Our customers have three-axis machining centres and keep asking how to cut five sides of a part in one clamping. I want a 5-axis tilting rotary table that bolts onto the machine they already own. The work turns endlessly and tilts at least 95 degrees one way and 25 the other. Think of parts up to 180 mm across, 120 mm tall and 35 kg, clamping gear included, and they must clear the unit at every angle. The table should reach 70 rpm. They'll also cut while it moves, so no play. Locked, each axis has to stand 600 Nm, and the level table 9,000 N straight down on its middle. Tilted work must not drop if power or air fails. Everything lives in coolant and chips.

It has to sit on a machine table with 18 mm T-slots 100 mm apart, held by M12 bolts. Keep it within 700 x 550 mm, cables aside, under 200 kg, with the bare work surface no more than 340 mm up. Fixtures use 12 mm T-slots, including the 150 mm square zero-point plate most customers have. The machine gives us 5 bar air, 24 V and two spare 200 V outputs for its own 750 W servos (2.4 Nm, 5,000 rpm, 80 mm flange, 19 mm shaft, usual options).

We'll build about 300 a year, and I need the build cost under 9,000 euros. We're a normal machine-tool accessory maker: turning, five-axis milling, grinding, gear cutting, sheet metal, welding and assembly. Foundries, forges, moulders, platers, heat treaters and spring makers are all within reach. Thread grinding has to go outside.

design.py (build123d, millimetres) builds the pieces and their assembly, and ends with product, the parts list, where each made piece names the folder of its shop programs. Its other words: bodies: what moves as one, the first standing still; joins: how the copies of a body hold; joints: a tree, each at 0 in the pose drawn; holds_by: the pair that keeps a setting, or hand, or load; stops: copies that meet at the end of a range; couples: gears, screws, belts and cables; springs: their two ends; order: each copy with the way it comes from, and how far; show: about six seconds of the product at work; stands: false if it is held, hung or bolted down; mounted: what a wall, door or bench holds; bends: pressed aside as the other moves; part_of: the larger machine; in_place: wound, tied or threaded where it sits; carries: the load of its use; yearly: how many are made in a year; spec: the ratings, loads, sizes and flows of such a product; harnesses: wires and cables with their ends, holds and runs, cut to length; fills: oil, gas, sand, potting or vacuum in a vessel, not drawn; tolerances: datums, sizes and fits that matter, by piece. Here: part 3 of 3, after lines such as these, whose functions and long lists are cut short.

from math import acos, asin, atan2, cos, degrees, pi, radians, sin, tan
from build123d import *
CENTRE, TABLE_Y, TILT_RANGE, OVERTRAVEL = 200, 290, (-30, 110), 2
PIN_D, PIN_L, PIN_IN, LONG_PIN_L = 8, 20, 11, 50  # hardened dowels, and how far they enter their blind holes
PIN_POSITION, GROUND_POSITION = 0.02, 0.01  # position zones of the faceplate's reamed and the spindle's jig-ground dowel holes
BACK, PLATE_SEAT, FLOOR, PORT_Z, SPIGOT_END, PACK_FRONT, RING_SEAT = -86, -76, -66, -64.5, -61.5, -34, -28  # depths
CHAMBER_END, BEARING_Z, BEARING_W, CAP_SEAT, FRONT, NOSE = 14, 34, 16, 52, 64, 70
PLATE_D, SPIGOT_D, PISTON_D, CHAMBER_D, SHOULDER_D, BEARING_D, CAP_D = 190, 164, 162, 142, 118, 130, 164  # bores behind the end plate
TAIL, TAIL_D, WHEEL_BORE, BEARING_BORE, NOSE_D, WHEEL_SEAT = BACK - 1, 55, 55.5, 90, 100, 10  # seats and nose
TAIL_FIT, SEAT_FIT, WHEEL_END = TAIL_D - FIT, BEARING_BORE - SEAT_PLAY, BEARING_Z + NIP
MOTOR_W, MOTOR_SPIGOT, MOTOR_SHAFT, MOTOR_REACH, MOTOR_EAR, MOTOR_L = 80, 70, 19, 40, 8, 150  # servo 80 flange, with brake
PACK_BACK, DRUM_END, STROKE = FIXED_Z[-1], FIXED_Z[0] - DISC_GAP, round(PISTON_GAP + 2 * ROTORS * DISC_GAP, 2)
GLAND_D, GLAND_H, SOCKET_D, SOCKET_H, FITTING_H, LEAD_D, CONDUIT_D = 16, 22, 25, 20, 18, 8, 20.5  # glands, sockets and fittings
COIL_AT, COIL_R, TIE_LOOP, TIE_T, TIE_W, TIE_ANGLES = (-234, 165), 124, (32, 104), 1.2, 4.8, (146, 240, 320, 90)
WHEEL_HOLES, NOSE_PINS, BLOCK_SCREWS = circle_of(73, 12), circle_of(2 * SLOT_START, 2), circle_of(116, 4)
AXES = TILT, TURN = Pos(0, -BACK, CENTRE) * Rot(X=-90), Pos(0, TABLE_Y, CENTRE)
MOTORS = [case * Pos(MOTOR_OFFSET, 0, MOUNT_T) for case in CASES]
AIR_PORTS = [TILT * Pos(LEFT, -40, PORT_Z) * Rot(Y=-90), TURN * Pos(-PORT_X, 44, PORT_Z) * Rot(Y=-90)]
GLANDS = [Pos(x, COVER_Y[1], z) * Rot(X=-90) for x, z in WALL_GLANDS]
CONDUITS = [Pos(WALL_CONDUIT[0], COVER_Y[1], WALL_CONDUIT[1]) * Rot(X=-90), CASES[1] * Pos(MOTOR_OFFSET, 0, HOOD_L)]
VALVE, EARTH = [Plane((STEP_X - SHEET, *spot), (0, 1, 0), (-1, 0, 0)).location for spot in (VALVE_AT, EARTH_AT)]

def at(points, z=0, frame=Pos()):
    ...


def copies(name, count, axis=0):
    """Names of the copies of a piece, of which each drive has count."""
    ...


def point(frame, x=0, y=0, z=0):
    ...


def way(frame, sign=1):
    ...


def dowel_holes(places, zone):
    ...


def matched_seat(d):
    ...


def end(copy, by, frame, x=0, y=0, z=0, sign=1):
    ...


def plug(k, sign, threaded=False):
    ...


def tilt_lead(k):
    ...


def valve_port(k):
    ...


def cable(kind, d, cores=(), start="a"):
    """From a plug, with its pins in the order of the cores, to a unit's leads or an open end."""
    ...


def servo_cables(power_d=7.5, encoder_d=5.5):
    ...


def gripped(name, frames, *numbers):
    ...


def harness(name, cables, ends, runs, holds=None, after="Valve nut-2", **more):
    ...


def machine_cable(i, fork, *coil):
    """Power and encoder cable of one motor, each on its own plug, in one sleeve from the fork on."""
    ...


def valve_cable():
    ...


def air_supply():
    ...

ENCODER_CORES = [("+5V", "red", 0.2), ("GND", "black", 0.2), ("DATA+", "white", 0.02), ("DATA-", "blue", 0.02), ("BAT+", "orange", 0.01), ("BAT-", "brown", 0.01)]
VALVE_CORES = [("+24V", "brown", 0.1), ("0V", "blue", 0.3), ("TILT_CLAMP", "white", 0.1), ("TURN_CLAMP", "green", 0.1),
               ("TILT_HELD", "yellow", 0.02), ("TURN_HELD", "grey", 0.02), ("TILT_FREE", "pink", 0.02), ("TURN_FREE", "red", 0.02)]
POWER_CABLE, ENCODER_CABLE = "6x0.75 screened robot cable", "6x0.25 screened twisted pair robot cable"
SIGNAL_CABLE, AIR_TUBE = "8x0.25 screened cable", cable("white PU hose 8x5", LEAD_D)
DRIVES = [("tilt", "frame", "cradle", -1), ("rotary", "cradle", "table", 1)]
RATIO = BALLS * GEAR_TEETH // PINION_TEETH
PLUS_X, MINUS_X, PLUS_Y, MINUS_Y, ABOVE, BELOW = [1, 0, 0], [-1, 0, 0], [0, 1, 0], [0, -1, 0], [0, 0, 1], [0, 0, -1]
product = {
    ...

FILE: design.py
    # The open ends go to the machining centre, whose amplifiers give the motors their earth, fuses and overload trip.
    # The rotary lead is threaded through its conduit as the hood goes on, but is listed with the others
    "harnesses": [
        harness("Tilt lead", servo_cables()[:1], [plug(0, -1), tilt_lead(0), {**end("Earth nut-1", "ring M5", EARTH, z=4.7), "out": MINUS_Y, "row": way(EARTH)}],
                [["a", 175, "b"], ["a", 105, [-245, 165, 52], "c"]], wires=[["PE", "a.2", "c.1", "1.5 mm2 green-yellow"]]),  # the nut over the ring is undrawn
        harness("Tilt encoder lead", [cable(ENCODER_CABLE, 5.5, ENCODER_CORES)], [plug(3, -1), tilt_lead(1)], [["a", 175, "b"]]),
        harness("Rotary lead", servo_cables(), [plug(1, -1, True), end("Rotary motor-1", "lead", MOTORS[1], z=MOTOR_L), plug(4, -1, True)],
                [["a", 320, [-270, 148, 205], [-278, 200, 270], "Conduit fitting-1"], ["c", 320, [-312, 148, 205], [-300, 200, 270], "Conduit fitting-1"],
                 {"via": ["Conduit fitting-1", 915, [-285, 775, 280], [-215, 865, 238], [-145, 785, 195], "Conduit fitting-2"], "cover": "conduit 15"},
                 ["Conduit fitting-2", 31, "b"]], gripped("Conduit fitting", CONDUITS, 1, 2)),
        harness("Valve lead", [cable(SIGNAL_CABLE, 6.3, VALVE_CORES)], [plug(2, -1), end("Valve unit-1", "lead", VALVE * Pos(0, 20, 24) * Rot(Y=-90), z=35)],
                [["a", 175, [-245, 148, 150], "b"]]),
        harness("Tilt air", [AIR_TUBE], [valve_port(0), end("Air fitting-1", "fitting", AIR_PORTS[0], z=FITTING_H)], [["a", 355, [-283, 165, 238], [-240, 60, 240], "b"]]),
        harness("Rotary air", [AIR_TUBE], [valve_port(2), end("Air fitting-2", "fitting", AIR_PORTS[1], z=FITTING_H)],
                [["a", 83, "Gland-1"], {"via": ["Gland-1", 570, [-292, 420, 190], [-275, 390, 85], [-190, 334, 115], "b"], "cover": "braid"}], gripped("Gland", GLANDS, 1)),
        machine_cable(0, [-287, 474, 60], [610, [-310, 580, 200], [-320, 345, 345]], COIL_R + 8, 25, 0, 32, range(12), (1, 4, 2, 6)),
        machine_cable(1, [-287, 474, 140], [505, [-320, 550, 235], [-335, 345, 325]], COIL_R + 8, 9, 0, 32, range(12), (4, 1, 2, 6)),
        valve_cable(), air_supply(),
    ],
    "show": [
        {"move": {"tilt motor": 90 * RATIO}, "seconds": 1.5},
        {"move": {"tilt clamp": STROKE}, "seconds": 0.2},
        {"move": {"rotary motor": 180 * RATIO}, "seconds": 1.5},
        {"move": {"tilt clamp": 0}, "seconds": 0.2},
        {"move": {"tilt motor": TILT_RANGE[0] * RATIO, "rotary motor": 270 * RATIO}, "seconds": 1.3},
        {"move": {"rotary motor": 360 * RATIO}, "seconds": 0.7},
        {"move": {"tilt motor": 0}, "seconds": 0.6},
        {"move": {"tilt clamp": STROKE, "rotary clamp": STROKE}, "seconds": 0.2},
    ],
    "stands": False,
    "mounted": ["Base-1"],
    "carries": [{"on": ["Zero-point plate-1"], "newtons": 590}],
    # Liquid gasket under motor plates, support cap, cover flange and hood, and sealant on the cover's screws, are undrawn
    "fills": [{"in": "Housing-1", "of": "mineral oil", "litres": 1.2}, {"in": "Cradle-1", "of": "mineral oil", "litres": 0.8}],
    # These seats and the places of these dowel holes are measured on every piece
    "tolerances": {
        "Spindle": {"features": [matched_seat(SEAT_FIT), *dowel_holes(at(NOSE_PINS, NOSE - PIN_IN / 2), GROUND_POSITION)]},
        "Tilt shaft": {"features": [matched_seat(SEAT_FIT)]},
        "Ball wheel": {"features": [matched_seat(BEARING_BORE)]},
        "Faceplate": {"features": dowel_holes(at(NOSE_PINS, (PIN_L - PIN_IN) / 2), PIN_POSITION)},
    },
    "spec": {
        "size": [470, 645, None], "grams": 161000, "volts": 200, "watts": 1500,
        "mates": [["Faceplate-1", "T-slot 12"], ["Zero-point plate-1", "zero 96 plate"],
                  *[[casting, "G1/8 port", point(port), way(port)] for casting, port in zip(("Housing-1", "Cradle-1"), AIR_PORTS)]],
        "work": [{"drive": f"{name} motor", "by": "motor", "out": name, "travel": travel, "newtons": 100000, "rated": 2400}
                 for name, travel in (("tilt", TILT_RANGE[1] - TILT_RANGE[0]), ("rotary", 360 / RATIO))],
        "loads": [{"on": "Faceplate-1", "newtons": 10800, "way": BELOW}, *[{"in": plate, "bar": 5} for plate in copies("End plate", 2)],
                  *[{"joint": name, "newton_metres": 700} for name, *_ in DRIVES]],  # held by the clamps, not by the drives
        "flows": [{"of": "air", "bar": 5, "in": point(port, z=FITTING_H - 2), "out": point(axis, PISTON_D / 2 - 1, 0, FLOOR + 2), "bore": 3}
                  for axis, port in zip(AXES, AIR_PORTS)],
    },
}
